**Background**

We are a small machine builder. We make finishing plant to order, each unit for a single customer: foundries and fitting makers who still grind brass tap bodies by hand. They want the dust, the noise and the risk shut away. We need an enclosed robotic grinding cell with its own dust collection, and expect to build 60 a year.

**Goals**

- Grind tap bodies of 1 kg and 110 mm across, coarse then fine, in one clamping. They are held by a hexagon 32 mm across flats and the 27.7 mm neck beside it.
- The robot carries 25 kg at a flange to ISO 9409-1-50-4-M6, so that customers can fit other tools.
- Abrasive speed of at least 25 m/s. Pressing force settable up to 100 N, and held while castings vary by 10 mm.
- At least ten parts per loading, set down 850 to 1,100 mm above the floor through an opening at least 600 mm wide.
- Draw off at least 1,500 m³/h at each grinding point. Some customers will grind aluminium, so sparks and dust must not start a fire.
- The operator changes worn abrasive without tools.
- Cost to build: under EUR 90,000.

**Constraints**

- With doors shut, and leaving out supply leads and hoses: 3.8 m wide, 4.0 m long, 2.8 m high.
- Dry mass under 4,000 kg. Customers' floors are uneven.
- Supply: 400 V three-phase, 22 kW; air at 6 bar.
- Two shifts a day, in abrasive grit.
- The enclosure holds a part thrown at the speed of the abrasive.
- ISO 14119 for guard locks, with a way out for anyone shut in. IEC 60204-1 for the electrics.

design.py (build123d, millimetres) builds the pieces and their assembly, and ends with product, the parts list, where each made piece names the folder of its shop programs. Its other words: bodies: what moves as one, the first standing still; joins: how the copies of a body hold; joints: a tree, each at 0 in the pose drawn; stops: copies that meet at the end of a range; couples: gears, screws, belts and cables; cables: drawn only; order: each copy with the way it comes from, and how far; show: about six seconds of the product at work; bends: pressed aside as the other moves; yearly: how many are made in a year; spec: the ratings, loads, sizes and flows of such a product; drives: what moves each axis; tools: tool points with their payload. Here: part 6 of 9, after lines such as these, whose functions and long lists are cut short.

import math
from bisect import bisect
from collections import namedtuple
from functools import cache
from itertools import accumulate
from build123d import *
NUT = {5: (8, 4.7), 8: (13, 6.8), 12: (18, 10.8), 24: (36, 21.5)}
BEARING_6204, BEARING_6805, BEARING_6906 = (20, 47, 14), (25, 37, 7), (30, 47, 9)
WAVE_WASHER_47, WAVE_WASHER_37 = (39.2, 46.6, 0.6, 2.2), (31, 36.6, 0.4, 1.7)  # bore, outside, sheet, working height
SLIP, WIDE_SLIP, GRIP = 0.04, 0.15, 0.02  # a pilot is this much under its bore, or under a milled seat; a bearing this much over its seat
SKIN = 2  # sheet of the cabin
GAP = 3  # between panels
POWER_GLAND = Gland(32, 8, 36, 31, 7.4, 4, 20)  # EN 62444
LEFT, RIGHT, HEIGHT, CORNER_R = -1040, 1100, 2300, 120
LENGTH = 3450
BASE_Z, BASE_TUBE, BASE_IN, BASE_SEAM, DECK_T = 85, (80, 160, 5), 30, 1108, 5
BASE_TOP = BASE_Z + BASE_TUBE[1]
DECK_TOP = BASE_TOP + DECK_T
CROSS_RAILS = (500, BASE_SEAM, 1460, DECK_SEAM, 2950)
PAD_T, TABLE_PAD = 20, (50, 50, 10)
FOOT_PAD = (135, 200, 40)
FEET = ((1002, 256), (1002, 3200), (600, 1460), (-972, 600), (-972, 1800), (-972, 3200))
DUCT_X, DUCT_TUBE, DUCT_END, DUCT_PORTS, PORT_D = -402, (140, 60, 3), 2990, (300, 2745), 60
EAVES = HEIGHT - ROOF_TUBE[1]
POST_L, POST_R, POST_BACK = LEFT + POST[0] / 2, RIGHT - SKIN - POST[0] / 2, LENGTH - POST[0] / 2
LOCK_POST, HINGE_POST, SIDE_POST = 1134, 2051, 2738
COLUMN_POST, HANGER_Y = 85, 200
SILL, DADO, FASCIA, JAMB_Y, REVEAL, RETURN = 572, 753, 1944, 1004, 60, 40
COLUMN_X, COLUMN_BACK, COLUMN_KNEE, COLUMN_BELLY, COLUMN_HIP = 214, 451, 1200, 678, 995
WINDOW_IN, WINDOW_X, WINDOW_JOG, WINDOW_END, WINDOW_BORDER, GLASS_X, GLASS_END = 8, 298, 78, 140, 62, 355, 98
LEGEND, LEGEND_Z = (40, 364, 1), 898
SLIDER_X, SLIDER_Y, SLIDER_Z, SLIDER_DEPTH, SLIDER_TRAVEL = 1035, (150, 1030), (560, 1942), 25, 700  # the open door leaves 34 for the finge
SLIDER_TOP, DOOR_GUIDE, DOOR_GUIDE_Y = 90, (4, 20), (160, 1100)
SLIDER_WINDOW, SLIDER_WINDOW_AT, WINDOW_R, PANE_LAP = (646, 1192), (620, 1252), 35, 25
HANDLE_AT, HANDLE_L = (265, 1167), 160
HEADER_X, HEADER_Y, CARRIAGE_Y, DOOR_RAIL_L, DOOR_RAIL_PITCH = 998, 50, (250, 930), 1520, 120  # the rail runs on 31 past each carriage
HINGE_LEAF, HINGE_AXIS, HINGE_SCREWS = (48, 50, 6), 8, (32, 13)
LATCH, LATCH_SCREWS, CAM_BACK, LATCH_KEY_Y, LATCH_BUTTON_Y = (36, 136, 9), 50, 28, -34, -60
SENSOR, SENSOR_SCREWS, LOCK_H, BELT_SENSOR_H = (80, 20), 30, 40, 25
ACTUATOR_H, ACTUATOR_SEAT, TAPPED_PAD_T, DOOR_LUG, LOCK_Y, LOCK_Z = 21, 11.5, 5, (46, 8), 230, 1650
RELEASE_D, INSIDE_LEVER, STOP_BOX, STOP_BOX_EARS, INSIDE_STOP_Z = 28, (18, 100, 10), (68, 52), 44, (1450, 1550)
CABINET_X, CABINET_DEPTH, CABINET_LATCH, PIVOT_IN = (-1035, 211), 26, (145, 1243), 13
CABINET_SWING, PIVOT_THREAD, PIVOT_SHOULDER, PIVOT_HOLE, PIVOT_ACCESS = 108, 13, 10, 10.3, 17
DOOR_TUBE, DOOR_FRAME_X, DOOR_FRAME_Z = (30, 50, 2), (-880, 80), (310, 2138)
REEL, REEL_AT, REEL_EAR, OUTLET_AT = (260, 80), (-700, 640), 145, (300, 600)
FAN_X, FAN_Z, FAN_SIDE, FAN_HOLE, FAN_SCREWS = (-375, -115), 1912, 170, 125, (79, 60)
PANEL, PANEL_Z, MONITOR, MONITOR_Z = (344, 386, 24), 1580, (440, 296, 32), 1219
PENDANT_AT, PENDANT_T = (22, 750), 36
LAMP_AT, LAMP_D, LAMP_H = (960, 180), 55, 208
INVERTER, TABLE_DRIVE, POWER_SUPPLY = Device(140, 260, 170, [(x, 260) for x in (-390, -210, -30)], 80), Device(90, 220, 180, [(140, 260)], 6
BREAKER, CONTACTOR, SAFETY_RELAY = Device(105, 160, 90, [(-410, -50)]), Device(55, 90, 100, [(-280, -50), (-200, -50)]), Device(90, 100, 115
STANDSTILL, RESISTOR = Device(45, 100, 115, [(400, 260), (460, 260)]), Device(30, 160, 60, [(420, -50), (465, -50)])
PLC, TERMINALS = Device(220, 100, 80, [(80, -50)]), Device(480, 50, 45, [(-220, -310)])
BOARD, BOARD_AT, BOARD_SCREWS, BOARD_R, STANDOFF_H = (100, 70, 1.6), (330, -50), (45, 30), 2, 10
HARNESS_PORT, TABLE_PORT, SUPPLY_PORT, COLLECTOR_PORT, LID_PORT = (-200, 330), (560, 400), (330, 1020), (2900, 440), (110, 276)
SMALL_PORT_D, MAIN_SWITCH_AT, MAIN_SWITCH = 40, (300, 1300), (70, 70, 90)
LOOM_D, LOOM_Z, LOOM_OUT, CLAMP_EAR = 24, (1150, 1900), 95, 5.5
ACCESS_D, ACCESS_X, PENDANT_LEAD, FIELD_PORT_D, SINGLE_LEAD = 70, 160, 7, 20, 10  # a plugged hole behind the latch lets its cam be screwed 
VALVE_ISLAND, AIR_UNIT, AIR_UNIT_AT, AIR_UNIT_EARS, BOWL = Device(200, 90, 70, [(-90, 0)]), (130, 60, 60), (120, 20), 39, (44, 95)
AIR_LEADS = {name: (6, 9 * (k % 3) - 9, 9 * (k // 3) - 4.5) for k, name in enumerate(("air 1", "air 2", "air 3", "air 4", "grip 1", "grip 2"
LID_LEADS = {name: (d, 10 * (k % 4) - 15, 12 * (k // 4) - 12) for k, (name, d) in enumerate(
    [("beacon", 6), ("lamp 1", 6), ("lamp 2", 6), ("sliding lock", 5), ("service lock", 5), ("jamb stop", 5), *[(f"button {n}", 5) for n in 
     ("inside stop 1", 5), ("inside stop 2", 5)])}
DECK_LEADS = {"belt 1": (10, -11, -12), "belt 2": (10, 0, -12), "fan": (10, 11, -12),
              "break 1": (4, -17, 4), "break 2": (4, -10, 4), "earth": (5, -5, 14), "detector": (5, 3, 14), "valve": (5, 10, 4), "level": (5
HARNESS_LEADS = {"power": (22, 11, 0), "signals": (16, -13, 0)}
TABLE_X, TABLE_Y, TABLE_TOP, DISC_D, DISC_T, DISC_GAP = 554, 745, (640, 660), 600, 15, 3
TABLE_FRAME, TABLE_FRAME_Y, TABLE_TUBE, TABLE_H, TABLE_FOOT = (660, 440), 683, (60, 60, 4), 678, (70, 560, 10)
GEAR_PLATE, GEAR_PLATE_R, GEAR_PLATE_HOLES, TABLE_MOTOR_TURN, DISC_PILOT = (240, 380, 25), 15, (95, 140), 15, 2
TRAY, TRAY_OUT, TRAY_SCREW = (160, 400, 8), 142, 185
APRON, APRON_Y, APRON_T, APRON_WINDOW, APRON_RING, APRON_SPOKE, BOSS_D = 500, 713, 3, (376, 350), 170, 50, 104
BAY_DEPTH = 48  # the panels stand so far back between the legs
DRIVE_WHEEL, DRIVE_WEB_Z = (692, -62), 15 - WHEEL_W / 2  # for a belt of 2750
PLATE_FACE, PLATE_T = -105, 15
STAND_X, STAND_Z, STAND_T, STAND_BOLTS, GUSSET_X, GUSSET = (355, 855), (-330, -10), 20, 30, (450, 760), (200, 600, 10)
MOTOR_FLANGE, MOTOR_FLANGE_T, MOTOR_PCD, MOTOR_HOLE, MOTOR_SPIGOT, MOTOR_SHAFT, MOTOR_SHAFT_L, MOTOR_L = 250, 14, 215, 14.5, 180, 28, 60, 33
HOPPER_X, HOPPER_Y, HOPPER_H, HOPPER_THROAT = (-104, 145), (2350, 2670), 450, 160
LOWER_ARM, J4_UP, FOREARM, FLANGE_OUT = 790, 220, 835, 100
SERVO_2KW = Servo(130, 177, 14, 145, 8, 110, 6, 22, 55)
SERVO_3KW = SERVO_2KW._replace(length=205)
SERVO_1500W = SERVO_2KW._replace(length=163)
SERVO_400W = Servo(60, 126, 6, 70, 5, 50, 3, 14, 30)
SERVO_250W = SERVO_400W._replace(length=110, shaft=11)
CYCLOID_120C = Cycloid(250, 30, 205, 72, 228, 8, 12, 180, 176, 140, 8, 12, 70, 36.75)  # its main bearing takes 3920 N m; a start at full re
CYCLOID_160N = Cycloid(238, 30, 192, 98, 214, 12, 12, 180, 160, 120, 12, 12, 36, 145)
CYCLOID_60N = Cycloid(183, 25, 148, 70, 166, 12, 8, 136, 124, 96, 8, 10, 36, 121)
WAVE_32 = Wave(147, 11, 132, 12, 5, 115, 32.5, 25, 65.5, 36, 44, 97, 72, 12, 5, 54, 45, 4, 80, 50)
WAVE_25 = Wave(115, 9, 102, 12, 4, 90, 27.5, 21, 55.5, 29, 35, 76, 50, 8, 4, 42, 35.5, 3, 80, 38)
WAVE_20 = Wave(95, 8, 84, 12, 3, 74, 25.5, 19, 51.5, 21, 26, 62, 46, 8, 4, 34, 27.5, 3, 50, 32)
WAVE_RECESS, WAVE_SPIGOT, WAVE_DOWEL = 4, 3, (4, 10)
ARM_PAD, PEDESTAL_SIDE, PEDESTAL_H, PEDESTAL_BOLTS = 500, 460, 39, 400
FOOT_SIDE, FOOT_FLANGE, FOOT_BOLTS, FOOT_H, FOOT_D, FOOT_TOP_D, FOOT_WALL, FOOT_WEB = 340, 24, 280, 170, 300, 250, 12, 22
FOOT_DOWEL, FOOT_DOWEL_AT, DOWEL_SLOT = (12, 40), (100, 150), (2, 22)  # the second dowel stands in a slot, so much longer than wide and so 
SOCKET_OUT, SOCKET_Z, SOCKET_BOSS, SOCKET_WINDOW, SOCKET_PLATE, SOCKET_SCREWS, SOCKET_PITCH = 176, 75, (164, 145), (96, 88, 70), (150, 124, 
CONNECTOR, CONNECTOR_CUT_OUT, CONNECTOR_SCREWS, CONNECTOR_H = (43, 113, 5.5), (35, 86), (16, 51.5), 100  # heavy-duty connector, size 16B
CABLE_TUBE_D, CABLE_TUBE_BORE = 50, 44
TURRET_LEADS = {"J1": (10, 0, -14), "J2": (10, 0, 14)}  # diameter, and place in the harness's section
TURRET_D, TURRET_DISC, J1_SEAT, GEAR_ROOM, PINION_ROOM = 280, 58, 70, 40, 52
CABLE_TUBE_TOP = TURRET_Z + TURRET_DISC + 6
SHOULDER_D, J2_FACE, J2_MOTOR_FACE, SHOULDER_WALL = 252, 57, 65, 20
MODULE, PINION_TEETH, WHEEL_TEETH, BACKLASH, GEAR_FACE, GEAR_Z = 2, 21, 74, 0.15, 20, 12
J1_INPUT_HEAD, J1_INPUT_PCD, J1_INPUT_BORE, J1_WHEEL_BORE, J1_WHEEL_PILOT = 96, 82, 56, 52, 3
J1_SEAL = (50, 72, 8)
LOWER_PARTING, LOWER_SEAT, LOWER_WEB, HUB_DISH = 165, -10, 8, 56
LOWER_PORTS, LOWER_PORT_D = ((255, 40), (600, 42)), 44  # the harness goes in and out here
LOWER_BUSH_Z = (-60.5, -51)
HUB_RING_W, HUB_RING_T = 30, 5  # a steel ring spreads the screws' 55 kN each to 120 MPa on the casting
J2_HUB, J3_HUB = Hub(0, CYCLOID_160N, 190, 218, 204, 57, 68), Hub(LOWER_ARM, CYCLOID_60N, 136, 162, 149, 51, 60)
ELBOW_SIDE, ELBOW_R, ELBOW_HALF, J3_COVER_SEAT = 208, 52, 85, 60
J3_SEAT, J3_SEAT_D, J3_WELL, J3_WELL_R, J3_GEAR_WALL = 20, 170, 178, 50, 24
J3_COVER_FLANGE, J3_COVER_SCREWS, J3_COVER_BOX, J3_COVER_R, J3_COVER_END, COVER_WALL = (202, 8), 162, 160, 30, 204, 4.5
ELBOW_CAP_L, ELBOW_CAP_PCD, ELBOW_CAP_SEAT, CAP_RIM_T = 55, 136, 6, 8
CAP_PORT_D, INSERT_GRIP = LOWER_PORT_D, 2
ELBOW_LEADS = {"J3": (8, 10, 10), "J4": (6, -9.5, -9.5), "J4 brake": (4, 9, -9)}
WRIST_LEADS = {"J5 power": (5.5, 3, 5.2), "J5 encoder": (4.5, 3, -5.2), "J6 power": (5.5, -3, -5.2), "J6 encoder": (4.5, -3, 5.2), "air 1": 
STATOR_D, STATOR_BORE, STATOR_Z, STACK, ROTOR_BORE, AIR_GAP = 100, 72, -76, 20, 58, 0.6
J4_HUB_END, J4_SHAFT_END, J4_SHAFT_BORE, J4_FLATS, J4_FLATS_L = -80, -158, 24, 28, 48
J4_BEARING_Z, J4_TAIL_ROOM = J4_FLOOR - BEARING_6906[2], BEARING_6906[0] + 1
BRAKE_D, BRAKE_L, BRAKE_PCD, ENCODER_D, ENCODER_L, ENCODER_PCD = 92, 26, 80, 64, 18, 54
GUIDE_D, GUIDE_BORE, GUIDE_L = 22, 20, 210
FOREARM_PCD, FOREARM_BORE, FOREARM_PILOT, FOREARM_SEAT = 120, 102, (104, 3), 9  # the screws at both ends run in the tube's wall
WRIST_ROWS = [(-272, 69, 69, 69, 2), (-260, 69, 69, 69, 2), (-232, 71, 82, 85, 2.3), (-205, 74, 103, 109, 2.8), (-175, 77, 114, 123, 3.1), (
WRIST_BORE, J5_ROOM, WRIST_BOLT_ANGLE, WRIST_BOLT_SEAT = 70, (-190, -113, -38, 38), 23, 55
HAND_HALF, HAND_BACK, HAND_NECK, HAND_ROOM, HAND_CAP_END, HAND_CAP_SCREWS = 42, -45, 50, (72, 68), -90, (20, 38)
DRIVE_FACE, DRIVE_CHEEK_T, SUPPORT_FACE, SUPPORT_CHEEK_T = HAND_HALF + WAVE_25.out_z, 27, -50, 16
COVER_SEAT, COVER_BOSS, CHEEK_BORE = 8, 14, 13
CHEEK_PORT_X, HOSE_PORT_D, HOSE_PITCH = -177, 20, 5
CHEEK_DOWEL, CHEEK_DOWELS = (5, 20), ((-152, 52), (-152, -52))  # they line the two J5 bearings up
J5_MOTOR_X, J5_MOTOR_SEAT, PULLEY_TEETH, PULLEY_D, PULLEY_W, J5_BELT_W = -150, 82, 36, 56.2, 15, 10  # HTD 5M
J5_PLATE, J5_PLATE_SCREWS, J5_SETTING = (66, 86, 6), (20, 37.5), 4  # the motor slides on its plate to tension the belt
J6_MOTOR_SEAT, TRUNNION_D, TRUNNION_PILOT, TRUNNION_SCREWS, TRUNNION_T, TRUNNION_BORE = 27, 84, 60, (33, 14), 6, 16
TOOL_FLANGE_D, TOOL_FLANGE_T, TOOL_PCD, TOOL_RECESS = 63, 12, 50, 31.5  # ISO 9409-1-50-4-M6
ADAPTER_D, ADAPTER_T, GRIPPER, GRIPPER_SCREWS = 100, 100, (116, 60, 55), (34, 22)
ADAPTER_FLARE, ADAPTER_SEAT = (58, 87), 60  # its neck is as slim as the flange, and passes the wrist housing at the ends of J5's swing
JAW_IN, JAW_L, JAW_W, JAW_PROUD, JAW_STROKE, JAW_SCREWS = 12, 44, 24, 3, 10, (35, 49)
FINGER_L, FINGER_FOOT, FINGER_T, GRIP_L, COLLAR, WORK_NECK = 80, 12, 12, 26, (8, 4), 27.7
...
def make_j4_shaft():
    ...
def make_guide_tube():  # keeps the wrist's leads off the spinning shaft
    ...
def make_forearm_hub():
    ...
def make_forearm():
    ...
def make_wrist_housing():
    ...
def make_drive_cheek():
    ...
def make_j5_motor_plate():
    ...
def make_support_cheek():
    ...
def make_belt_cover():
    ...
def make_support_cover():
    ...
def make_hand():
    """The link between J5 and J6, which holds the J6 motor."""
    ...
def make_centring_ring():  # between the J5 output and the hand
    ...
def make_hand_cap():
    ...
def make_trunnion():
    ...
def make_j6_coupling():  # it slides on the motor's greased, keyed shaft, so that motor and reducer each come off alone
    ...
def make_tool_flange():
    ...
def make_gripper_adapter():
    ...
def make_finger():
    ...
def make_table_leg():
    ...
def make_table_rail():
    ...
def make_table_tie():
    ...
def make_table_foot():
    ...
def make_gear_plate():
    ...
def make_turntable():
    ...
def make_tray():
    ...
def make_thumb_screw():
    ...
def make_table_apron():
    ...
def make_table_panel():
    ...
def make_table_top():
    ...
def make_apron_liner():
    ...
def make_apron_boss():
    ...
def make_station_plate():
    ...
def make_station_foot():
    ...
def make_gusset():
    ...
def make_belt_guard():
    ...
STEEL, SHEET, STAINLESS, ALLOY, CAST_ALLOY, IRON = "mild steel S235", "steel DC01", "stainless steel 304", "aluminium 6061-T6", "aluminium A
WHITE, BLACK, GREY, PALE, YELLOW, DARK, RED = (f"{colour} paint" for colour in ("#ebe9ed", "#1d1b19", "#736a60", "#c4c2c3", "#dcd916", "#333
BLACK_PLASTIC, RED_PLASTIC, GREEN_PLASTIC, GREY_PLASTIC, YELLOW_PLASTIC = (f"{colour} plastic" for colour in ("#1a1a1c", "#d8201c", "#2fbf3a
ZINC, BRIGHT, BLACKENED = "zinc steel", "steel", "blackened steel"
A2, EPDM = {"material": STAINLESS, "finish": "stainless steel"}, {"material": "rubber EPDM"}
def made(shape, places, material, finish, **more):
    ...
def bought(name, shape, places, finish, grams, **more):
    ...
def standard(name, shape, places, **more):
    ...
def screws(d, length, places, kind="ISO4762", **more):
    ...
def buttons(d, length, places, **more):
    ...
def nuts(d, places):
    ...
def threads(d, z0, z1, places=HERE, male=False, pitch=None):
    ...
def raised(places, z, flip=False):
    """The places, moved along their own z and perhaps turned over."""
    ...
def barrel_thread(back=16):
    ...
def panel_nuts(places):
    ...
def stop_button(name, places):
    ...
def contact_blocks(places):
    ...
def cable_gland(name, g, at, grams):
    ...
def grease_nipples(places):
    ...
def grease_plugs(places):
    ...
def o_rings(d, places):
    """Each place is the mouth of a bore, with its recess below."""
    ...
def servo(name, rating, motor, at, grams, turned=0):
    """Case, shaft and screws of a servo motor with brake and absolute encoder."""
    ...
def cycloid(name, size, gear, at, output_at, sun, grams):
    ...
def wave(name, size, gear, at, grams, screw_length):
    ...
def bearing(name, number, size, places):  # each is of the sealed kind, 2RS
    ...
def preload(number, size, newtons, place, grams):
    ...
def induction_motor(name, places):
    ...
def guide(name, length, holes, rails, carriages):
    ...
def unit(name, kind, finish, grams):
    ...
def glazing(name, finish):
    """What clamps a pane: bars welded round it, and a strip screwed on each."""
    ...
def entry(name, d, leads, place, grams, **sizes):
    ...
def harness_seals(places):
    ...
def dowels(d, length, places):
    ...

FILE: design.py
BASE = {
    "Front rail": made(make_front_rail, FRONT_RAIL_AT, STEEL, GREY),
    "Short rail": made(make_short_rail, SHORT_RAIL_AT, STEEL, GREY),
    "Long rail": made(make_long_rail, LONG_RAIL_AT, STEEL, GREY),
    "Rear rail": made(make_rear_rail, heading(BASE_RIGHT, BASE_BACK - BASE_W / 2, BASE_MID, 180), STEEL, GREY),
    "Left rail": made(make_left_rail, heading(LEFT + BASE_W / 2, BASE_BACK, BASE_MID, -90), STEEL, GREY),
    "Cross rail": made(make_cross_rail, grid([LEFT + BASE_W], CROSS_RAILS, BASE_MID), STEEL, GREY),
    "Front joist": made(make_front_joist, JOISTS_AT[0], STEEL, GREY),
    "Middle joist": made(make_middle_joist, JOISTS_AT[1], STEEL, GREY),
    "Rear joist": made(make_rear_joist, JOISTS_AT[2], STEEL, GREY),
    "Base corner": made(make_base_corner, Pos(BASE_RIGHT - BASE_W, BASE_IN + BASE_W, BASE_Z), STEEL, GREY),
    "Foot pad": made(make_foot_pad, [Pos(x, y, BASE_Z - FOOT_PAD[2]) for x, y in FEET], STEEL, GREY),
    "Cable duct": made(make_cable_duct, CABLE_DUCT_AT, STEEL, GREY),
    "Duct cap": made(make_duct_cap, [CABLE_DUCT_AT * facing((0, 0, 0), WEST), CABLE_DUCT_AT * facing((DUCT_END - BASE_IN, 0, 0), EAST)], STEEL, GREY),
    "Front deck": made(make_front_deck, DECKS_AT[0], STEEL, PALE),
    "Middle deck": made(make_middle_deck, DECKS_AT[1], STEEL, PALE),
    "Rear deck": made(make_rear_deck, DECKS_AT[2], STEEL, PALE),
    "Table pad": made(make_table_pad, raised(TABLE_BOLTS, -TABLE_FOOT[2] - DECK_T, True), STEEL, GREY),
    "Arm pad": made(make_arm_pad, ARM_PAD_AT, STEEL, PALE),
    "Station pad": made(make_station_pad, raised(stations(STAND_ON), -PAD_T), STEEL, PALE),
    "Vent cover": made(make_vent_cover, VENT_COVER_ON, SHEET, GREY),
    "Jack cover": made(make_jack_cover, JACK_COVER_ON, SHEET, GREY),
    "Base cover screw": buttons(4, 10, BASE_COVER_SCREWS),
    "Levelling foot": bought("machine levelling foot M24, 120 across", make_levelling_foot, [Pos(x, y) for x, y in FEET], BLACKENED, 1150, threads=threads(24, 20, BASE_Z - 3, male=True)),
    "Foot nut": nuts(24, [Pos(x, y, BASE_Z - FOOT_PAD[2] - NUT[24][1]) for x, y in FEET]),
}

CORNER_AT, LOCK_NAME = Pos(RIGHT - CORNER_R, CORNER_R), "coded guard lock with solenoid bolt and escape release, 24 V 6 W"
CABIN = {
    "Wall post": made(make_wall_post, WALL_POSTS_AT, STEEL, WHITE),
    "Column post": made(make_column_post, upright(POST_L, COLUMN_POST), STEEL, WHITE),
    "Lock post": made(make_lock_post, upright(POST_R, LOCK_POST), STEEL, WHITE),

    "Hinge post": made(make_hinge_post, upright(POST_R, HINGE_POST), STEEL, WHITE),
    "Side post": made(make_side_post, upright(POST_R, SIDE_POST), STEEL, WHITE),
    "Left corner post": made(make_left_corner_post, upright(POST_L, POST_BACK), STEEL, WHITE),
    "Right corner post": made(make_right_corner_post, upright(POST_R, POST_BACK), STEEL, WHITE),
    "Front cap": made(make_front_cap, ROOF_FRONT_AT, STEEL, BLACK),
    "Cap end": made(make_cap_end, ROOF_FRONT_AT * facing((0, 0, 0), WEST), STEEL, BLACK),
    "Right cap": made(make_right_cap, ROOF_RIGHT_AT, STEEL, BLACK),
    "Left cap": made(make_left_cap, ROOF_LEFT_AT, STEEL, BLACK),
    "Rear cap": made(make_rear_cap, heading(RIGHT, LENGTH - ROOF_W / 2, ROOF_MID, 180), STEEL, BLACK),
    "Cap corner": made(make_cap_corner, CORNER_AT * Pos(0, 0, EAVES), STEEL, BLACK),
    "Roof beam": made(make_roof_beam, ROOF_BEAMS_AT, STEEL, BLACK),
    "Door header": made(make_door_header, HEADER_AT, STEEL, WHITE),
    "Header hanger": made(make_header_hanger, upright(POST_R, HANGER_Y, z=HEADER_Z), STEEL, WHITE),
    "Latch keeper": made(make_latch_keeper, KEEPER_AT, STEEL, WHITE),
    "Door guide": made(make_door_guide, Pos(RIGHT - SKIN, DOOR_GUIDE_Y[0], SLIDER_Z[0] - DOOR_GUIDE[0]), STEEL, WHITE),
    "Tapped pad": made(make_tapped_pad, TAPPED_PADS_AT[1:], STEEL, WHITE),
    "Corner skirt": made(make_corner_skirt, Pos(COLUMN_X, 0, BASE_TOP), SHEET, WHITE),
    "Corner fascia": made(make_corner_fascia, Pos(COLUMN_X, 0, FASCIA), SHEET, WHITE),
    "Sill": made(make_sill, [Pos(COLUMN_X, 0, z) for z in (SILL - SKIN, FASCIA)], SHEET, WHITE),
    "Side skirt": made(make_side_skirt, Pos(RIGHT, JAMB_Y, BASE_TOP), SHEET, WHITE),
    "Side fascia": made(make_side_fascia, Pos(RIGHT, JAMB_Y, FASCIA), SHEET, WHITE),
    "Jamb": made(make_jamb, JAMB_AT, SHEET, WHITE),
    "Window frame": made(make_window_frame, CORNER_AT * Pos(0, 0, SILL), SHEET, BLACK),
    "Corner pane": made(make_corner_pane, CORNER_AT * Pos(0, 0, SILL + WINDOW_BORDER - PANE_LAP), "PC", "clear"),
    **glazing("Corner", BLACK),
    "Closing post": made(make_closing_post, CLOSING_POST_AT, STEEL, BLACK),
    "Closing post screw": buttons(5, 10, CLOSING_SCREWS),
    "Closing seal": bought("self-adhesive hollow EPDM foam profile 12 x 16", make_closing_seal, CLOSING_SEAL_AT, "black rubber", 42, material="foam"),
    "Lock panel": made(make_lock_panel, LOCK_PANEL_AT, SHEET, BLACK),
    "Black panel": made(make_black_panel, BLACK_PANEL_AT, SHEET, BLACK),
    "Panel screw": buttons(5, 8, PANEL_SCREWS),
    "Window panel": made(make_window_panel, LEFT_PANELS_AT[0], SHEET, WHITE),
    "Left panel": made(make_left_panel, LEFT_PANELS_AT[1:], SHEET, WHITE),
    "Rear panel": made(make_rear_panel, REAR_PANELS_AT, SHEET, WHITE),
    "Wall screw": buttons(5, 8, WALL_SCREWS),
    "Side pane": made(make_side_pane, SIDE_WINDOW_AT, "PC", "clear"),
    **glazing("Side", WHITE),
    "Front roof": made(make_front_roof, ROOF_SHEETS_AT[0], SHEET, BLACK),
    "Middle roof": made(make_middle_roof, ROOF_SHEETS_AT[1], SHEET, BLACK),
    "Rear roof": made(make_rear_roof, ROOF_SHEETS_AT[2], SHEET, BLACK),
    "Roof screw": buttons(5, 8, ROOF_SCREWS),
    "Beacon": bought("LED signal tower 24 V 3 W, three colours in one lens", lambda: panel_part((LAMP_D, 0), (LAMP_D, LAMP_H, 8)), BEACON_AT, "#45d62f plastic", 240, threads=barrel_thread()),
    "Beacon nut": panel_nuts(raised(BEACON_AT, -SKIN, True)),
    "Work lamp": bought("LED machine lamp 24 V 20 W", make_work_lamp, WORK_LAMPS_AT, "white plastic", 700),
    "Work lamp screw": buttons(5, 10, WORK_LAMP_SCREWS),
    "Legend plate": made(make_legend_plate, LEGEND_AT, STAINLESS, "stainless steel"),
    **stop_button("Jamb", raised(JAMB_STOP_AT, LEGEND[2])),
    "Inside stop box": bought("box for a stop button, with two contact blocks 24 V 3 A and gland, IP65", make_stop_box, STOP_BOXES_AT, YELLOW_PLASTIC, 170,
                              threads=threads(22, STOP_BOX[1], STOP_BOX[1] - 17, pitch=1.5)),
    "Stop box screw": screws(4, 10, STOP_BOX_SCREWS),
    **stop_button("Inside", raised(STOP_BOXES_AT, STOP_BOX[1])),
    "Jamb button": bought("lit push button 22 mm, 1 NO 24 V", lambda: panel_part((30, 0), (30, 10), (24, 10), (24, 16, 2)), raised(JAMB_BUTTONS_AT, LEGEND[2]), GREEN_PLASTIC, 25, threads=barrel_thread()),
    "Contact block": contact_blocks([JAMB_STOP_AT] + JAMB_BUTTONS_AT),
    "Guard switch": bought(LOCK_NAME, make_guard_lock, GUARD_LOCKS_AT, YELLOW_PLASTIC, 160),
    "Escape release": bought(LOCK_NAME, make_escape_release, raised(GUARD_LOCKS_AT, LOCK_H), RED_PLASTIC, 12),
    "Guard switch screw": screws(4, 45, sensor_screws(GUARD_LOCKS_AT, LOCK_H)),
}

LATCH_NAME, HINGE_NAME = "quarter-turn latch with flat handle and sprung detents, whose key locks only the outer handle", "screw-on hinge 50 x 96 with stop at 90 degrees"
DOORS = {
    "Sliding door": made(make_sliding_door, SLIDER_AT, SHEET, WHITE),
    "Sliding pane": made(make_sliding_pane, raised(SLIDER_WINDOW_ON, -SKIN, True), "PC", "clear"),
    **glazing("Sliding", WHITE),
    "Bow handle": bought("bow handle 160, M5", make_bow_handle, HANDLE_ON, "stainless steel", 125, threads=threads(5, 0, 12, grid([0], both(HANDLE_L / 2)))),
    "Handle screw": buttons(5, 10, HANDLE_SCREWS),
    **guide("Door", DOOR_RAIL_L, DOOR_RAIL_HOLES, DOOR_RAIL_AT, DOOR_CARRIAGES_AT),
    "Door rail screw": screws(5, 16, grid(DOOR_RAIL_HOLES, [0], 9, DOOR_RAIL_AT)),
    "Door carriage screw": buttons(5, 8, DOOR_CARRIAGE_SCREWS),
    "Door stop": made(make_door_stop, DOOR_STOPS_AT, STEEL, ZINC),
    "Door stop screw": screws(5, 16, DOOR_STOP_FIXINGS),
    "Door buffer": bought("rubber buffer 30 x 30, M8, 55 Shore A", make_buffer, [at * BUFFER_ON for at in DOOR_STOPS_AT], "black rubber", 36, threads=threads(8, 0, -10, male=True)),
    "Door lug": made(make_door_lug, [DOOR_LUG_AT, STRIKER_AT], STEEL, WHITE),
    "Strike pad": made(make_tapped_pad, TAPPED_PADS_AT[0], STEEL, BLACK),
    "Strike": bought("coded strike for the guard lock", make_actuator, ACTUATORS_AT, BLACK_PLASTIC, 60),
    "Strike screw": screws(4, 16, sensor_screws(ACTUATORS_AT, ACTUATOR_SEAT)),
    "Service door": made(make_service_door, DOOR_AT, SHEET, BLACK),
    "Service pane": made(make_service_pane, raised(DOOR_AT, -SKIN, True), "PC", "clear"),
    **glazing("Service", BLACK),
    "Post leaf": bought(HINGE_NAME, make_hinge_fixed, HINGES_AT, "stainless steel", 110),
    "Door leaf": bought(HINGE_NAME, make_hinge_moving, HINGES_AT, "stainless steel", 100),
    "Post leaf screw": buttons(5, 16, HINGE_POST_SCREWS),
    "Door leaf screw": buttons(5, 16, LEAF_SCREWS),
    "Door leaf nut": nuts(5, raised(LEAF_SCREWS, -HINGE_LEAF[2] - SKIN, True)),
    "Latch housing": bought(LATCH_NAME, make_latch_housing, LATCHES_AT, BLACK_PLASTIC, 120, threads=threads(5, 0, 7.5, grid([0], both(LATCH_SCREWS)))),
    "Latch handle": bought(LATCH_NAME, make_latch_handle, LATCHES_AT, DARK, 110, threads=threads(6, -CAM_BACK - 3.9, 10 - CAM_BACK)),
    "Inside handle": bought("latch cam 45 with square hole and inside lever", make_inside_handle, LATCHES_AT[0] * Rot(0, 0, 180), RED, 150),
    "Latch cam": bought("latch cam 45 with square hole", make_latch_cam, LATCHES_AT[1], ZINC, 32),
    "Cam screw": screws(6, 12, raised(LATCHES_AT, -CAM_BACK - 4, True)),
    "Latch screw": buttons(5, 8, LATCH_FIXINGS),
    "Cabinet door": made(make_cabinet_door, CABINET_DOOR_AT, SHEET, WHITE),
    "Door stile": made(make_door_stile, [upright(x, SKIN + DOOR_TUBE[1] / 2, BACK, DOOR_FRAME_Z[0]) for x in DOOR_FRAME_X], STEEL, WHITE),
    "Door tie": made(make_door_tie, [facing((DOOR_FRAME_X[0] + DOOR_TUBE[0] / 2, SKIN + DOOR_TUBE[1] / 2, z), BACK)
                                     for z in both((extent(DOOR_FRAME_Z) - DOOR_TUBE[0]) / 2, middle(DOOR_FRAME_Z))], STEEL, WHITE),
    "Pivot nut": nuts(8, raised(PIVOTS_AT, GAP + SKIN)),
    "Pivot pin": bought("shoulder screw 10 x 10, M8", make_pivot_pin, raised(PIVOTS_AT, GAP, True), BLACKENED, 18, threads=threads(8, 0, -PIVOT_THREAD, male=True)),
    "Door gasket": bought("self-adhesive hollow EPDM bulb seal 12 x 27", make_door_gasket, raised(CABINET_DOOR_AT, -SKIN, True), "black rubber", 800, **EPDM),
    "Pivot washer": bought("thrust washer 10 x 20 x 3", lambda: sleeve(10.2, 20, GAP), PIVOTS_AT[0], "white plastic", 1, material="acetal (POM)"),
}

PANEL_NAME, MONITOR_NAME, PENDANT_NAME = "operator panel 15 inch, 24 V 30 W", "industrial monitor 19 inch, 24 V 25 W", "teach pendant with stop button, 24 V 15 W"
CONTROLS = {
    "Control field": made(make_control_field, FIELD_ON, SHEET, WHITE),
    "Operator panel": bought(PANEL_NAME, make_operator_panel, PANEL_AT, "#3c3d40 plastic", 3600, threads=threads(5, 0, 10, mirrored(SCREEN_FIXINGS))),
    "Panel glass": bought(PANEL_NAME, lambda: flat_plate(*PANEL_GLASS, 2), raised(PANEL_AT * PANEL_GLASS_ON, PANEL[2] - 2), "#b9bec4 plastic", 350),
    "Panel stop collar": bought("large emergency stop 22 mm, 2 NC 24 V", lambda: panel_part((62, 0), (62, 6, 1.5)), PANEL_STOP_AT, YELLOW_PLASTIC, 25, threads=barrel_thread()),
    "Panel stop head": bought("large emergency stop 22 mm, 2 NC 24 V", lambda: stop_head(46), raised(PANEL_STOP_AT, 6), RED_PLASTIC, 20),
    "Panel switch": bought("selector switch 22 mm, 24 V", make_selector, PANEL_SWITCHES_AT, GREY_PLASTIC, 20, threads=barrel_thread()),
    "Panel block": contact_blocks([PANEL_STOP_AT] + PANEL_SWITCHES_AT),
    "Monitor": bought(MONITOR_NAME, make_monitor, MONITOR_AT, BLACK_PLASTIC, 3900, threads=threads(5, 0, 10, mirrored(SCREEN_FIXINGS))),
    "Monitor glass": bought(MONITOR_NAME, lambda: flat_plate(*MONITOR_GLASS, 2), raised(MONITOR_AT * MONITOR_GLASS_ON, MONITOR[2] - 2), "#343c4c plastic", 470),
    "Pendant": bought(PENDANT_NAME, make_pendant, PENDANT_ON, "#2b2c30 plastic", 1100),
    "Pendant screen": bought(PENDANT_NAME, lambda: flat_plate(*PENDANT_SCREEN, 2), raised(PENDANT_ON * PENDANT_SCREEN_ON, PENDANT_T - 2), "#59616b plastic", 60),
    "Pendant keys": bought(PENDANT_NAME, make_pendant_keys, raised(PENDANT_ON * PENDANT_KEYS_ON, PENDANT_T - 2), "#7db4e6 plastic", 50),
    "Pendant collar": bought(PENDANT_NAME, lambda: knob(44, 4), PENDANT_STOP_AT, YELLOW_PLASTIC, 5),
    "Pendant stop": bought(PENDANT_NAME, stop_head, raised(PENDANT_STOP_AT, 4), RED_PLASTIC, 15),
    "Pendant hook": bought("wall hook for the pendant", make_pendant_hook, HOOK_AT, BLACK_PLASTIC, 25, threads=threads(5, 0, 10, grid(both(20), [0]))),
    "Field screw": buttons(5, 10, FIELD_SCREWS),
    "Filter fan": bought("filter fan 24 V 8 W, IP54", make_filter_fan, FILTER_FANS_AT, BLACK_PLASTIC, 480, threads=threads(4, 0, 9, mirrored(FAN_SCREWS))),
    "Filter fan screw": buttons(4, 10, FILTER_FAN_SCREWS),
    "Outlet filter": bought("outlet filter for 125 x 125, IP54", lambda: filter_grille(20), OUTLET_ON, BLACK_PLASTIC, 220, threads=threads(4, 0, 9, mirrored(FAN_SCREWS))),
    "Outlet filter screw": buttons(4, 10, OUTLET_SCREWS),
    "Reel pad": made(make_tapped_pad, grid([0], both(REEL_EAR), -TAPPED_PAD_T, REEL_ON), STEEL, WHITE),
    "Pendant reel": bought("spring cable reel with ratchet and 8 m of pendant lead", make_pendant_reel, REEL_ON, BLACK_PLASTIC, 2600),
    "Reel screw": screws(4, 10, mirrored((SENSOR_SCREWS, REEL_EAR), CLAMP_EAR, REEL_ON)),
    "Pendant bush": entry("wiping cable bush", FIELD_PORT_D, [(PENDANT_LEAD, 0, 0)], FIELD_PORTS[2], 3),
    "Column wall": made(make_column_wall, COLUMN_WALL_AT, SHEET, WHITE),
    "Column back": made(make_column_back, COLUMN_BACK_AT, SHEET, WHITE),
    "Column lid": made(make_column_lid, Pos(LEFT, CABINET_DEPTH, EAVES - SKIN), SHEET, WHITE),
    "Hinge land": made(make_hinge_land, Pos(0, 0, DECK_TOP), SHEET, WHITE),
    "Gasket land": made(make_gasket_land, LANDS_AT, SHEET, WHITE),
    "Cabinet side": made(make_cabinet_side, CABINET_SIDE_AT, SHEET, WHITE),
    "Backplate": made(make_backplate, BACKPLATE_ON, STEEL, WHITE),
    "Inverter": unit("inverter 400 V 4 kW 9.5 A with brake chopper and safe torque off", INVERTER, "#303236 plastic", 3500),
    "Table drive": unit("servo drive 400 V 1.5 kW, 16 A peak, with brake output and safe torque off", TABLE_DRIVE, "#303236 plastic", 2600),
    "Power supply": unit("power supply 400 V to 24 V 20 A", POWER_SUPPLY, "aluminium", 1500),
    "Switch handle": bought("lockable handle for the main switch", make_switch_handle, MAIN_SWITCH_ON, RED_PLASTIC, 70, threads=barrel_thread()),
    "Main switch": bought("main switch 400 V 63 A, 3 poles, with ring nut", make_switch_body, raised(MAIN_SWITCH_ON, -SKIN, True), GREY_PLASTIC, 380, threads=threads(22, 0, 16, pitch=1.5)),
    "Breaker": unit("circuit breaker 400 V 50 A, 3 poles", BREAKER, GREY_PLASTIC, 1300),
    "Contactor": unit("contactor 400 V 50 A, coil 24 V", CONTACTOR, GREY_PLASTIC, 850),
    "Safety relay": unit("configurable safety relay 24 V, two channels, 20 inputs, 10 outputs with off-delay", SAFETY_RELAY, YELLOW_PLASTIC, 520),
    "Standstill monitor": unit("safe standstill monitor 24 V, reads the voltage of a 400 V motor", STANDSTILL, YELLOW_PLASTIC, 300),
    "Brake resistor": unit("braking resistor 150 ohm 200 W", RESISTOR, "aluminium", 450),
    "PLC": unit("PLC 24 V with 32 inputs, 24 outputs and fieldbus", PLC, "#4b5560 plastic", 700),
    "Terminal row": unit("terminal row 400 V 63 A with a fuse for each branch, and earth bar", TERMINALS, GREY_PLASTIC, 900),
    "Device screw": buttons(4, 10, DEVICE_SCREWS),
    "Air panel": made(make_air_panel, AIR_PANEL_ON, STEEL, WHITE),
    "Valve island": unit("valve island 24 V with two proportional regulators and silencers, IP65", VALVE_ISLAND, "aluminium", 1400),
    "Air unit": bought("filter regulator with gauge, drain and two-channel 24 V dump and soft-start valve, 6 bar, IP65", make_air_unit, AIR_UNIT_ON, "#35609c plastic", 650),
    "Air screw": buttons(4, 10, AIR_SCREWS),
    "Interface board": made(make_interface_board, BACKPLATE_ON * Pos(*BOARD_AT, STANDOFF_H), "FR4", "green"),
    "Standoff": bought("hexagon standoff M3 x 10", make_standoff, STANDOFFS_AT, "brass", 2, threads=threads(3, 0, -6, male=True) + threads(3, STANDOFF_H, STANDOFF_H - 7)),
    "Board screw": screws(3, 8, raised(STANDOFFS_AT, STANDOFF_H + BOARD[2])),
    "Controller": bought("robot controller 400 V 8 kW with six servo drives, encoder battery and two-channel safety inputs and outputs", make_controller, CONTROLLER_ON, PALE, 55000),
    "Controller screw": screws(5, 12, CONTROLLER_SCREWS),
    **cable_gland("Supply", POWER_GLAND, SUPPLY_GLAND_AT, 130),
    "Small grommet": bought("cable grommet 40", lambda: grommet(SMALL_PORT_D), SMALL_PORTS, "black rubber", 4, **EPDM),
    "Harness entry": entry("split cable entry for 2 leads,", PORT_D, HARNESS_LEADS.values(), HARNESS_ENTRY_ON, 24),
    "Deck entry": entry("split cable entry for 9 leads,", PORT_D, DECK_LEADS.values(), DECK_PORTS, 26),
    "Lid entry": entry("split cable entry for 12 leads,", PORT_D, LID_LEADS.values(), Pos(*LID_PORT, EAVES), 28),
    "Lead entry": entry("split cable entry for 1 lead,", SMALL_PORT_D, [(SINGLE_LEAD, 0, 0)], [TABLE_ENTRY_ON, *VALVE_ENTRIES_ON], 13),
    "Air entry": entry("split cable entry for 6 hoses,", SMALL_PORT_D, AIR_LEADS.values(), AIR_ENTRY_ON, 12),
    "Access plug": entry("blanking plug", ACCESS_D, [], ACCESS_ON, 40),
    "Loom clamp": bought("cable clamp 24 with rubber liner", make_loom_clamp, LOOM_CLAMPS_AT, BLACK_PLASTIC, 18),
    "Loom clamp screw": screws(4, 10, sensor_screws(LOOM_CLAMPS_AT, CLAMP_EAR)),

    "Earth stud": bought("weld-on earth stud M6 with nut and serrated washer", make_earth_stud, EARTH_STUDS_AT, "stainless steel", 16, material=STAINLESS),
}

SOCKETS_AT = raised([FOOT_AT * SOCKET_ON * on for on in SOCKETS_ON], SOCKET_PLATE[2])
J4_MOTOR, J4_BRAKE, J4_ENCODER = "frameless servo motor 100, 0.6 kW 1.9 N m", "spring brake 24 V 11 W, 4 N m", "absolute ring encoder 24 V with battery-backed turn counter"
GRIPPER_NAME, ENCODER_AT = "parallel gripper with double-acting air cylinder, holding valve and jaw position sensor, 10 a jaw, 6 bar", BRAKE_AT * Pos(0, 0, BRAKE_L)
DRIVE_AT, SUPPORT_AT, J4_BEARING = WRIST_AT * DRIVE_ON, WRIST_AT * SUPPORT_ON, "ball bearing 6906 2RS, 30 x 47 x 9"
ARM = {
    "Pedestal": made(make_pedestal, PEDESTAL_AT, STEEL, DARK),
    "Pedestal washer": standard("ISO7089 M16", lambda: sleeve(17, 30, 3), square_bolts(PEDESTAL_BOLTS, PEDESTAL_H, PEDESTAL_AT)),
    "Pedestal screw": screws(16, 65, square_bolts(PEDESTAL_BOLTS, PEDESTAL_H + 3, PEDESTAL_AT)),
    "Arm foot": made(make_arm_foot, FOOT_AT, IRON, DARK),
    "Foot dowel": dowels(*FOOT_DOWEL, raised([FOOT_AT * at for at in FOOT_DOWELS], -FOOT_DOWEL[1] / 2)),
    "Arm foot washer": standard("ISO7089 M16", lambda: sleeve(17, 30, 3), square_bolts(FOOT_BOLTS, FOOT_FLANGE, FOOT_AT)),
    "Arm foot screw": screws(16, 65, square_bolts(FOOT_BOLTS, FOOT_FLANGE + 3, FOOT_AT)),
    "Socket plate": made(make_socket_plate, FOOT_AT * SOCKET_ON, STEEL, DARK),
    "Socket plate screw": screws(5, 16, mirrored(SOCKET_SCREWS, SOCKET_PLATE[2], FOOT_AT * SOCKET_ON)),
    "Arm socket": bought("keyed modular connector, size 16B, with four modules, 500 V 40 A, IP65", make_arm_socket, SOCKETS_AT, "#8d9094 paint", 650),
    "Socket screw": screws(4, 10, [at for on in SOCKETS_AT for at in mirrored(CONNECTOR_SCREWS, CONNECTOR[2], on)]),
    "Cable tube": made(make_cable_tube, FOOT_AT * Pos(0, 0, FOOT_H - FOOT_WEB), STEEL, BRIGHT),
    "Tube seal": entry("split cable entry insert for 12 leads,", CABLE_TUBE_BORE, [(d, z, y) for d, y, z in (TURRET_LEADS | ELBOW_LEADS | WRIST_LEADS).values()],
                       raised(FOOT_AT, CABLE_TUBE_TOP), 18, long=12, grip=INSERT_GRIP),
    **cycloid("J1", "120C", CYCLOID_120C, J1_GEAR_AT, J1_GEAR_AT, make_j1_input, (9100, 9400, 1000)),
    "J1 output screw": screws(12, 45, raised(output_bolts(CYCLOID_120C, on=FOOT_AT), FOOT_H - FOOT_WEB, True)),
    "J1 wheel": made(make_j1_wheel, TURRET_AT * Pos(0, 0, GEAR_Z), "alloy steel 42CrMo4", BRIGHT),
    "J1 wheel screw": screws(5, 25, ring(J1_INPUT_PCD, 6, GEAR_Z + GEAR_FACE, on=TURRET_AT)),
    "J1 pinion": made(make_j1_pinion, PINION_AT, "alloy steel 42CrMo4", BRIGHT),
    "Pinion set screw": screws(5, 6, raised(PINION_AT * PINION_SCREW_ON, 6), "ISO4026"),
    **servo("J1", "2 kW 9.55 N m", SERVO_2KW, TURRET_AT * J1_MOTOR_ON, 8000, 180),
    "J1 seal": bought("shaft seal 50 x 72 x 8", lambda: sleeve(*J1_SEAL), TURRET_AT * Pos(0, 0, GEAR_ROOM), "black rubber", 30, material="rubber NBR"),
    "Turret": made(make_turret, TURRET_AT, IRON, YELLOW),
    "Grease nipple": grease_nipples([TURRET_AT * J1_GREASE_ON[0], TURRET_AT * J2_GREASE_ON, ELBOW_AT * J3_GREASE_ON]),
    "J1 vent plug": grease_plugs(TURRET_AT * J1_GREASE_ON[1]),
    "O-ring 110": o_rings(SERVO_2KW.spigot, [TURRET_AT * J1_MOTOR_ON * FLIP, TURRET_AT * J2_MOTOR_ON * FLIP, ELBOW_AT * J3_MOTOR_ON * FLIP, FOOT_AT * Pos(0, 0, FOOT_H)]),
    "O-ring 180": o_rings(CYCLOID_120C.spigot, [J1_GEAR_AT, J2_GEAR_AT]),
    "O-ring 136": o_rings(CYCLOID_60N.spigot, J3_GEAR_AT),
    **cycloid("J2", "160N", CYCLOID_160N, J2_GEAR_AT, LOWER_AT * Pos(0, 0, LOWER_SEAT - CYCLOID_160N.height),
              lambda: cycloid_input(CYCLOID_160N, SERVO_3KW, J2_FACE + J2_MOTOR_FACE), (9900, 10700, 1400)),
    **servo("J2", "3 kW 14.3 N m", SERVO_3KW, TURRET_AT * J2_MOTOR_ON, 11000),
    "Lower arm": made(make_lower_arm, LOWER_AT, CAST_ALLOY, YELLOW),
    "Port seal": harness_seals([LOWER_AT * Pos(*port, z) * FLIP for port, z in zip(LOWER_PORTS, LOWER_BUSH_Z)]),
    "J2 ring": made(make_j2_ring, LOWER_AT * Pos(0, 0, LOWER_WEB), "steel C45", ZINC),
    "J3 ring": made(make_j3_ring, LOWER_AT * Pos(LOWER_ARM, 0, LOWER_WEB), "steel C45", ZINC),
    "J2 output screw": screws(12, 45, output_bolts(CYCLOID_160N, LOWER_WEB + HUB_RING_T, LOWER_AT)),
    "J3 output screw": screws(10, 40, output_bolts(CYCLOID_60N, LOWER_WEB + HUB_RING_T, LOWER_AT * Pos(LOWER_ARM, 0))),
    "J2 cap": made(make_j2_cap, LOWER_AT * Pos(0, 0, J2_HUB.face), ALLOY, YELLOW),
    "J3 cap": made(make_j3_cap, LOWER_AT * Pos(LOWER_ARM, 0, J3_HUB.face), ALLOY, YELLOW),
    "Hub cap screw": buttons(5, 16, [at for hub in (J2_HUB, J3_HUB) for at in ring(hub.cap_pcd, 4, hub.face + 5, 45, LOWER_AT * Pos(hub.x, 0))]),
    **cycloid("J3", "60N", CYCLOID_60N, J3_GEAR_AT, LOWER_AT * Pos(LOWER_ARM, 0, LOWER_SEAT - CYCLOID_60N.height),
              lambda: cycloid_input(CYCLOID_60N, SERVO_1500W, ELBOW_HALF + J3_SEAT), (3900, 4400, 1050)),
    **servo("J3", "1.5 kW 7.2 N m", SERVO_1500W, ELBOW_AT * J3_MOTOR_ON, 7500),
    "Elbow": made(make_elbow, ELBOW_AT, IRON, YELLOW),
    "J3 cover": made(make_j3_cover, ELBOW_AT * J3_COVER_ON, CAST_ALLOY, YELLOW),
    "J3 cover screw": screws(5, 16, square_bolts(J3_COVER_SCREWS, J3_COVER_FLANGE[1], ELBOW_AT * J3_COVER_ON)),
    "Elbow cap": made(make_elbow_cap, ELBOW_AT * ELBOW_CAP_ON, CAST_ALLOY, DARK),
    "Elbow cap screw": screws(5, 16, ring(ELBOW_CAP_PCD, 4, ELBOW_CAP_SEAT, 45, ELBOW_AT * ELBOW_CAP_ON)),
    "Harness seal": harness_seals(raised(ELBOW_AT * ELBOW_CAP_ON, ELBOW_CAP_L)),
    "J4 housing": made(make_j4_housing, J4_AT, ALLOY, YELLOW),
    "J4 stator": bought(J4_MOTOR, make_j4_stator, raised(J4_AT, STATOR_Z), "copper", 720),
    "J4 rotor": bought(J4_MOTOR, lambda: sleeve(ROTOR_BORE, STATOR_BORE - 2 * AIR_GAP, STACK), raised(J4_AT, STATOR_Z), BRIGHT, 195),
    "J4 shaft": made(make_j4_shaft, J4_AT, "steel C45", BRIGHT),
    "J4 shaft screw": screws(4, 45, raised(input_bolts(WAVE_32, on=J4_AT), J4_HUB_END, True)),
    "J4 inner ring": bought(J4_BEARING, lambda: inner_ring(BEARING_6906), raised(J4_AT, J4_BEARING_Z), BRIGHT, 18),
    "J4 outer ring": bought(J4_BEARING, lambda: outer_ring(BEARING_6906), raised(J4_AT, J4_BEARING_Z), BRIGHT, 32),
    "J4 wave washer": preload(6906, WAVE_WASHER_47, 90, raised(J4_AT, J4_BEARING_Z - WAVE_WASHER_47[3]), 2.3),
    "J4 brake": bought(J4_BRAKE, make_j4_brake, BRAKE_AT, BLACKENED, 780, threads=threads(3, BRAKE_L, BRAKE_L - 8, ring(ENCODER_PCD, 2, start=90))),
    "J4 brake disc": bought(J4_BRAKE, make_j4_brake_disc, raised(BRAKE_AT, 5.8), BRIGHT, 90),
    "J4 brake screw": screws(4, 35, ring(BRAKE_PCD, 3, BRAKE_L, on=BRAKE_AT)),
    "J4 encoder": bought(J4_ENCODER, make_j4_encoder, ENCODER_AT, BLACK_PLASTIC, 70),
    "J4 encoder ring": bought(J4_ENCODER, lambda: sleeve(BEARING_6906[0] + SLIP, 44, 6.4), raised(ENCODER_AT, 5.8), BRIGHT, 40),
    "J4 encoder screw": screws(3, 25, ring(ENCODER_PCD, 2, ENCODER_L, 90, ENCODER_AT)),
    **wave("J4", 32, WAVE_32, J4_AT, (2000, 920, 280), 25),
    "Guide tube": made(make_guide_tube, raised(FOREARM_AT, 3 - GUIDE_L), STAINLESS, "stainless steel"),
    "Forearm hub": made(make_forearm_hub, raised(J4_AT, WAVE_32.out_z), ALLOY, YELLOW),
    "J4 output screw": screws(5, 16, output_bolts(WAVE_32, WAVE_32.out_z + 8, J4_AT)),
    "Forearm": made(make_forearm, FOREARM_AT, ALLOY, YELLOW),
    "Forearm screw": screws(6, 25, raised(ring(FOREARM_PCD, 8, on=FOREARM_AT), -FOREARM_SEAT, True)),
    "Wrist screw": screws(6, 70, wrist_bolts(FOREARM_L + WRIST_BOLT_SEAT, FOREARM_AT)),
    "Wrist housing": made(make_wrist_housing, WRIST_AT, CAST_ALLOY, DARK),
    "Cheek dowel": dowels(*CHEEK_DOWEL, [at for on in (DRIVE_AT, SUPPORT_AT) for at in cheek_dowels(-CHEEK_DOWEL[1] / 2, on)]),
    "Drive cheek": made(make_drive_cheek, DRIVE_AT, CAST_ALLOY, DARK),
    "Drive cheek screw": screws(6, 25, cheek_bolts(DRIVE_CHEEK_T - CHEEK_BORE, DRIVE_AT)),
    "Support cheek": made(make_support_cheek, SUPPORT_AT, CAST_ALLOY, DARK),
    "Support cheek screw": screws(6, 20, cheek_bolts(SUPPORT_CHEEK_T - 7, SUPPORT_AT)),
    "J5 motor plate": made(make_j5_motor_plate, J5_MOTOR_AT, STEEL, ZINC),
    "J5 plate screw": screws(4, 16, mirrored(J5_PLATE_SCREWS, J5_PLATE[2], J5_MOTOR_AT)),
    **servo("J5", "400 W 1.27 N m", SERVO_400W, J5_MOTOR_AT, 1700),
    **wave("J5", 25, WAVE_25, J5_AT, (930, 430, 140), 16),
    "Motor pulley": bought("timing pulley HTD 5M, 36 teeth, keyed bore 14", lambda: toothed_pulley(True), PULLEY_AT * Pos(J5_MOTOR_X, 0), "aluminium", 95,
                           threads=threads(4, PULLEY_D / 2 - 9, 0, [PULLEY_SCREW_ON])),
    "Pulley set screw": screws(4, 16, raised(PULLEY_AT * Pos(J5_MOTOR_X, 0) * PULLEY_SCREW_ON, 16), "ISO4026"),
    "Reducer pulley": bought("timing pulley HTD 5M, 36 teeth, bolted", lambda: toothed_pulley(False), PULLEY_AT, "aluminium", 75),
    "Pulley screw": screws(3, 12, input_bolts(WAVE_25, 7, PULLEY_AT)),
    "J5 belt": bought("timing belt HTD 480-5M-10", make_j5_belt, raised(PULLEY_AT, PULLEY_W / 2), "black rubber", 18, material="rubber CR"),
    "Belt cover": made(make_belt_cover, DRIVE_AT, CAST_ALLOY, DARK),
    "Support cover": made(make_support_cover, SUPPORT_AT, CAST_ALLOY, DARK),
    "Hose entry": entry("cable entry insert", HOSE_PORT_D, [(4, 0, k * HOSE_PITCH) for k in (-1, 0, 1)], raised(SUPPORT_AT, WRIST_ROWS[-1][2] + SUPPORT_FACE), 2, long=5, grip=INSERT_GRIP / 2),
    "Cheek cover screw": screws(4, 16, cover_bolts(DRIVE_CHEEK_T + COVER_SEAT, DRIVE_AT) + cover_bolts(SUPPORT_CHEEK_T + COVER_SEAT, SUPPORT_AT)),
    **bearing("J5", 6805, BEARING_6805, SUPPORT_AT),
    "J5 wave washer": preload(6805, WAVE_WASHER_37, 60, raised(SUPPORT_AT, BEARING_6805[2]), 0.9),
    "Hand": made(make_hand, WRIST_AT, ALLOY, DARK),
    "Centring ring": made(make_centring_ring, raised(WRIST_AT * HAND_SIDE_ON, -WAVE_SPIGOT), "steel C45", BRIGHT),
    "J5 output screw": screws(4, 12, output_bolts(WAVE_25, HAND_HALF - HAND_ROOM[0] / 2, WRIST_AT * HAND_SIDE_ON)),
    "Trunnion": made(make_trunnion, WRIST_AT * TRUNNION_ON, "steel C45", BRIGHT),
    "Trunnion screw": screws(4, 12, mirrored(TRUNNION_SCREWS, TRUNNION_T, WRIST_AT * TRUNNION_ON), "ISO10642"),
    "Trunnion bush": bought("cable grommet 16", lambda: grommet(TRUNNION_BORE, 2, 11), raised(SUPPORT_AT, 9), "black rubber", 2, **EPDM),
    "Hand cap": made(make_hand_cap, WRIST_AT * HAND_CAP_ON, ALLOY, DARK),
    "Hand cap screw": screws(3, 12, mirrored(HAND_CAP_SCREWS, 5, WRIST_AT * HAND_CAP_ON)),
    **servo("J6", "250 W 0.8 N m", SERVO_250W, WRIST_AT * J6_MOTOR_ON, 1300),
    "J6 coupling": made(make_j6_coupling, J6_INPUT_AT, "steel C45", BRIGHT),
    "J6 coupling screw": screws(3, 8, raised(input_bolts(WAVE_20, on=J6_INPUT_AT), -4, True)),
    **wave("J6", 20, WAVE_20, WRIST_AT * J6_ON, (610, 282, 84), 16),
    "Tool flange": made(make_tool_flange, TOOL_AT, "steel C45", BRIGHT),
    "J6 output screw": screws(4, 12, output_bolts(WAVE_20, -6, TOOL_AT)),
    "Flange dowel": standard("ISO2338 6x20", lambda: dowel(6, 20), ring(TOOL_PCD, 1, -10, on=TOOL_AT)),
    "Gripper adapter": made(make_gripper_adapter, TOOL_AT, ALLOY, "aluminium"),
    "Adapter screw": screws(6, 70, ring(TOOL_PCD, 4, ADAPTER_SEAT, 45, TOOL_AT)),
    "Gripper": bought(GRIPPER_NAME, make_gripper, GRIPPER_AT, "aluminium", 1000),
    "Jaw": bought(GRIPPER_NAME, make_jaw, JAWS_AT, BLACKENED, 175, threads=threads(6, JAW_TOP, JAW_TOP - 11, grid(JAW_SCREWS, [0]))),
    "Gripper screw": screws(6, 70, mirrored(GRIPPER_SCREWS, GRIPPER[2], GRIPPER_AT)),
    "Finger": made(make_finger, raised(JAWS_AT, JAW_TOP), "steel C45", BLACKENED),
    "Finger screw": screws(6, 20, [at for jaw in JAWS_AT for at in grid(JAW_SCREWS, [0], JAW_TOP + FINGER_FOOT, jaw)]),
    "Workpiece": bought("cast brass tap body", make_workpiece, WORK_AT, "brass", 1030, prop=True),
}

TABLE = {
    "Table foot": made(make_table_foot, grid(both(LEG_X), [0], 0, TABLE_AT), STEEL, PALE),
    "Table leg": made(make_table_leg, [upright(x, y, z=DECK_TOP + TABLE_FOOT[2]) for x in both(LEG_X, TABLE_X) for y in both(LEG_Y, TABLE_FRAME_Y)], STEEL, PALE),
    "Table rail": made(make_table_rail, grid([TABLE_TUBE[0] / 2 - LEG_X], both(LEG_Y), TABLE_RAIL_Z, TABLE_AT), STEEL, PALE),
    "Table tie": made(make_table_tie, [TABLE_AT * heading(x, TABLE_TUBE[0] / 2 - LEG_Y, TABLE_RAIL_Z, 90) for x in both(LEG_X)], STEEL, PALE),
    "Table apron": made(make_table_apron, APRON_AT, SHEET, PALE),
    "Table panel": made(make_table_panel, [TABLE_AT * Rot(0, 0, side) * on_front(0, TABLE_H - TABLE_TUBE[1], BAY_DEPTH - TABLE_FRAME[1] / 2) for side in (0, 180)], SHEET, WHITE),
    "Table top": made(make_table_top, Pos(TABLE_X, TABLE_Y, DECK_TOP + TABLE_H + TABLE_TOP_H), SHEET, "#707275 paint"),
    "Apron liner": made(make_apron_liner, raised(APRON_AT, -SKIN), SHEET, BLACK),
    "Apron boss": made(make_apron_boss, raised(APRON_AT, APRON_T), ALLOY, RED),
    "Boss screw": screws(6, 12, raised(APRON_AT, -SKIN, True)),
    "Table screw": screws(10, 25, TABLE_BOLTS),
    "Gear plate": made(make_gear_plate, TABLE_GEAR_AT, STEEL, PALE),
    **cycloid("Table", "60N", CYCLOID_60N, TABLE_GEAR_AT, TABLE_GEAR_AT, lambda: cycloid_input(CYCLOID_60N, SERVO_1500W, GEAR_PLATE[2]), (3900, 4400, 400)),
    **servo("Table", "1.5 kW 7.2 N m", SERVO_1500W, TABLE_GEAR_AT * TABLE_MOTOR_ON, 7500, -TABLE_MOTOR_TURN),
    "Table nipple": grease_nipples(TABLE_GEAR_AT * TABLE_GREASE_ON),
    "Table gear seal": o_rings(CYCLOID_60N.spigot, TABLE_GEAR_AT),
    "Table motor seal": o_rings(SERVO_1500W.spigot, TABLE_GEAR_AT * TABLE_MOTOR_ON * FLIP),
    "Turntable": made(make_turntable, DISC_AT, STEEL, PALE),
    "Turntable screw": screws(10, 25, output_bolts(CYCLOID_60N, DISC_T, DISC_AT)),
    "Tray": made(make_tray, grid(both(TRAY_OUT), [0], DISC_T, DISC_AT), "aluminium 5052-H32", "aluminium"),
    "Thumb screw": bought("knurled thumb screw DIN 464 M6 x 20", make_thumb_screw, mirrored((TRAY_OUT, TRAY_SCREW), DISC_T + TRAY[2], DISC_AT), BLACKENED, 30, threads=threads(6, 0, -20, male=True)),
}

HOPPER_W = extent(HOPPER_X)
STATIONS = {
    "Station foot": made(make_station_foot, stations(STAND_ON), STEEL, PALE),
    "Station plate": made(make_station_plate, STATIONS_AT, STEEL, PALE),
    "Gusset": made(make_gusset, stations(*[facing((x, STAND_Y, PLATE_BACK), EAST, DOWN) for x in GUSSET_X]), STEEL, PALE),
    "Belt guard": made(make_belt_guard, STATIONS_AT, SHEET, PALE),
    "Station screw": screws(12, 35, stations(*mirrored(STAND_HOLES, STAND_T, STAND_ON))),
    **induction_motor("Belt", stations(Pos(*DRIVE_WHEEL, PLATE_BACK))),
    "Belt motor screw": screws(12, 45, stations(*ring(MOTOR_PCD, 4, PLATE_FACE, 45, Pos(*DRIVE_WHEEL)))),
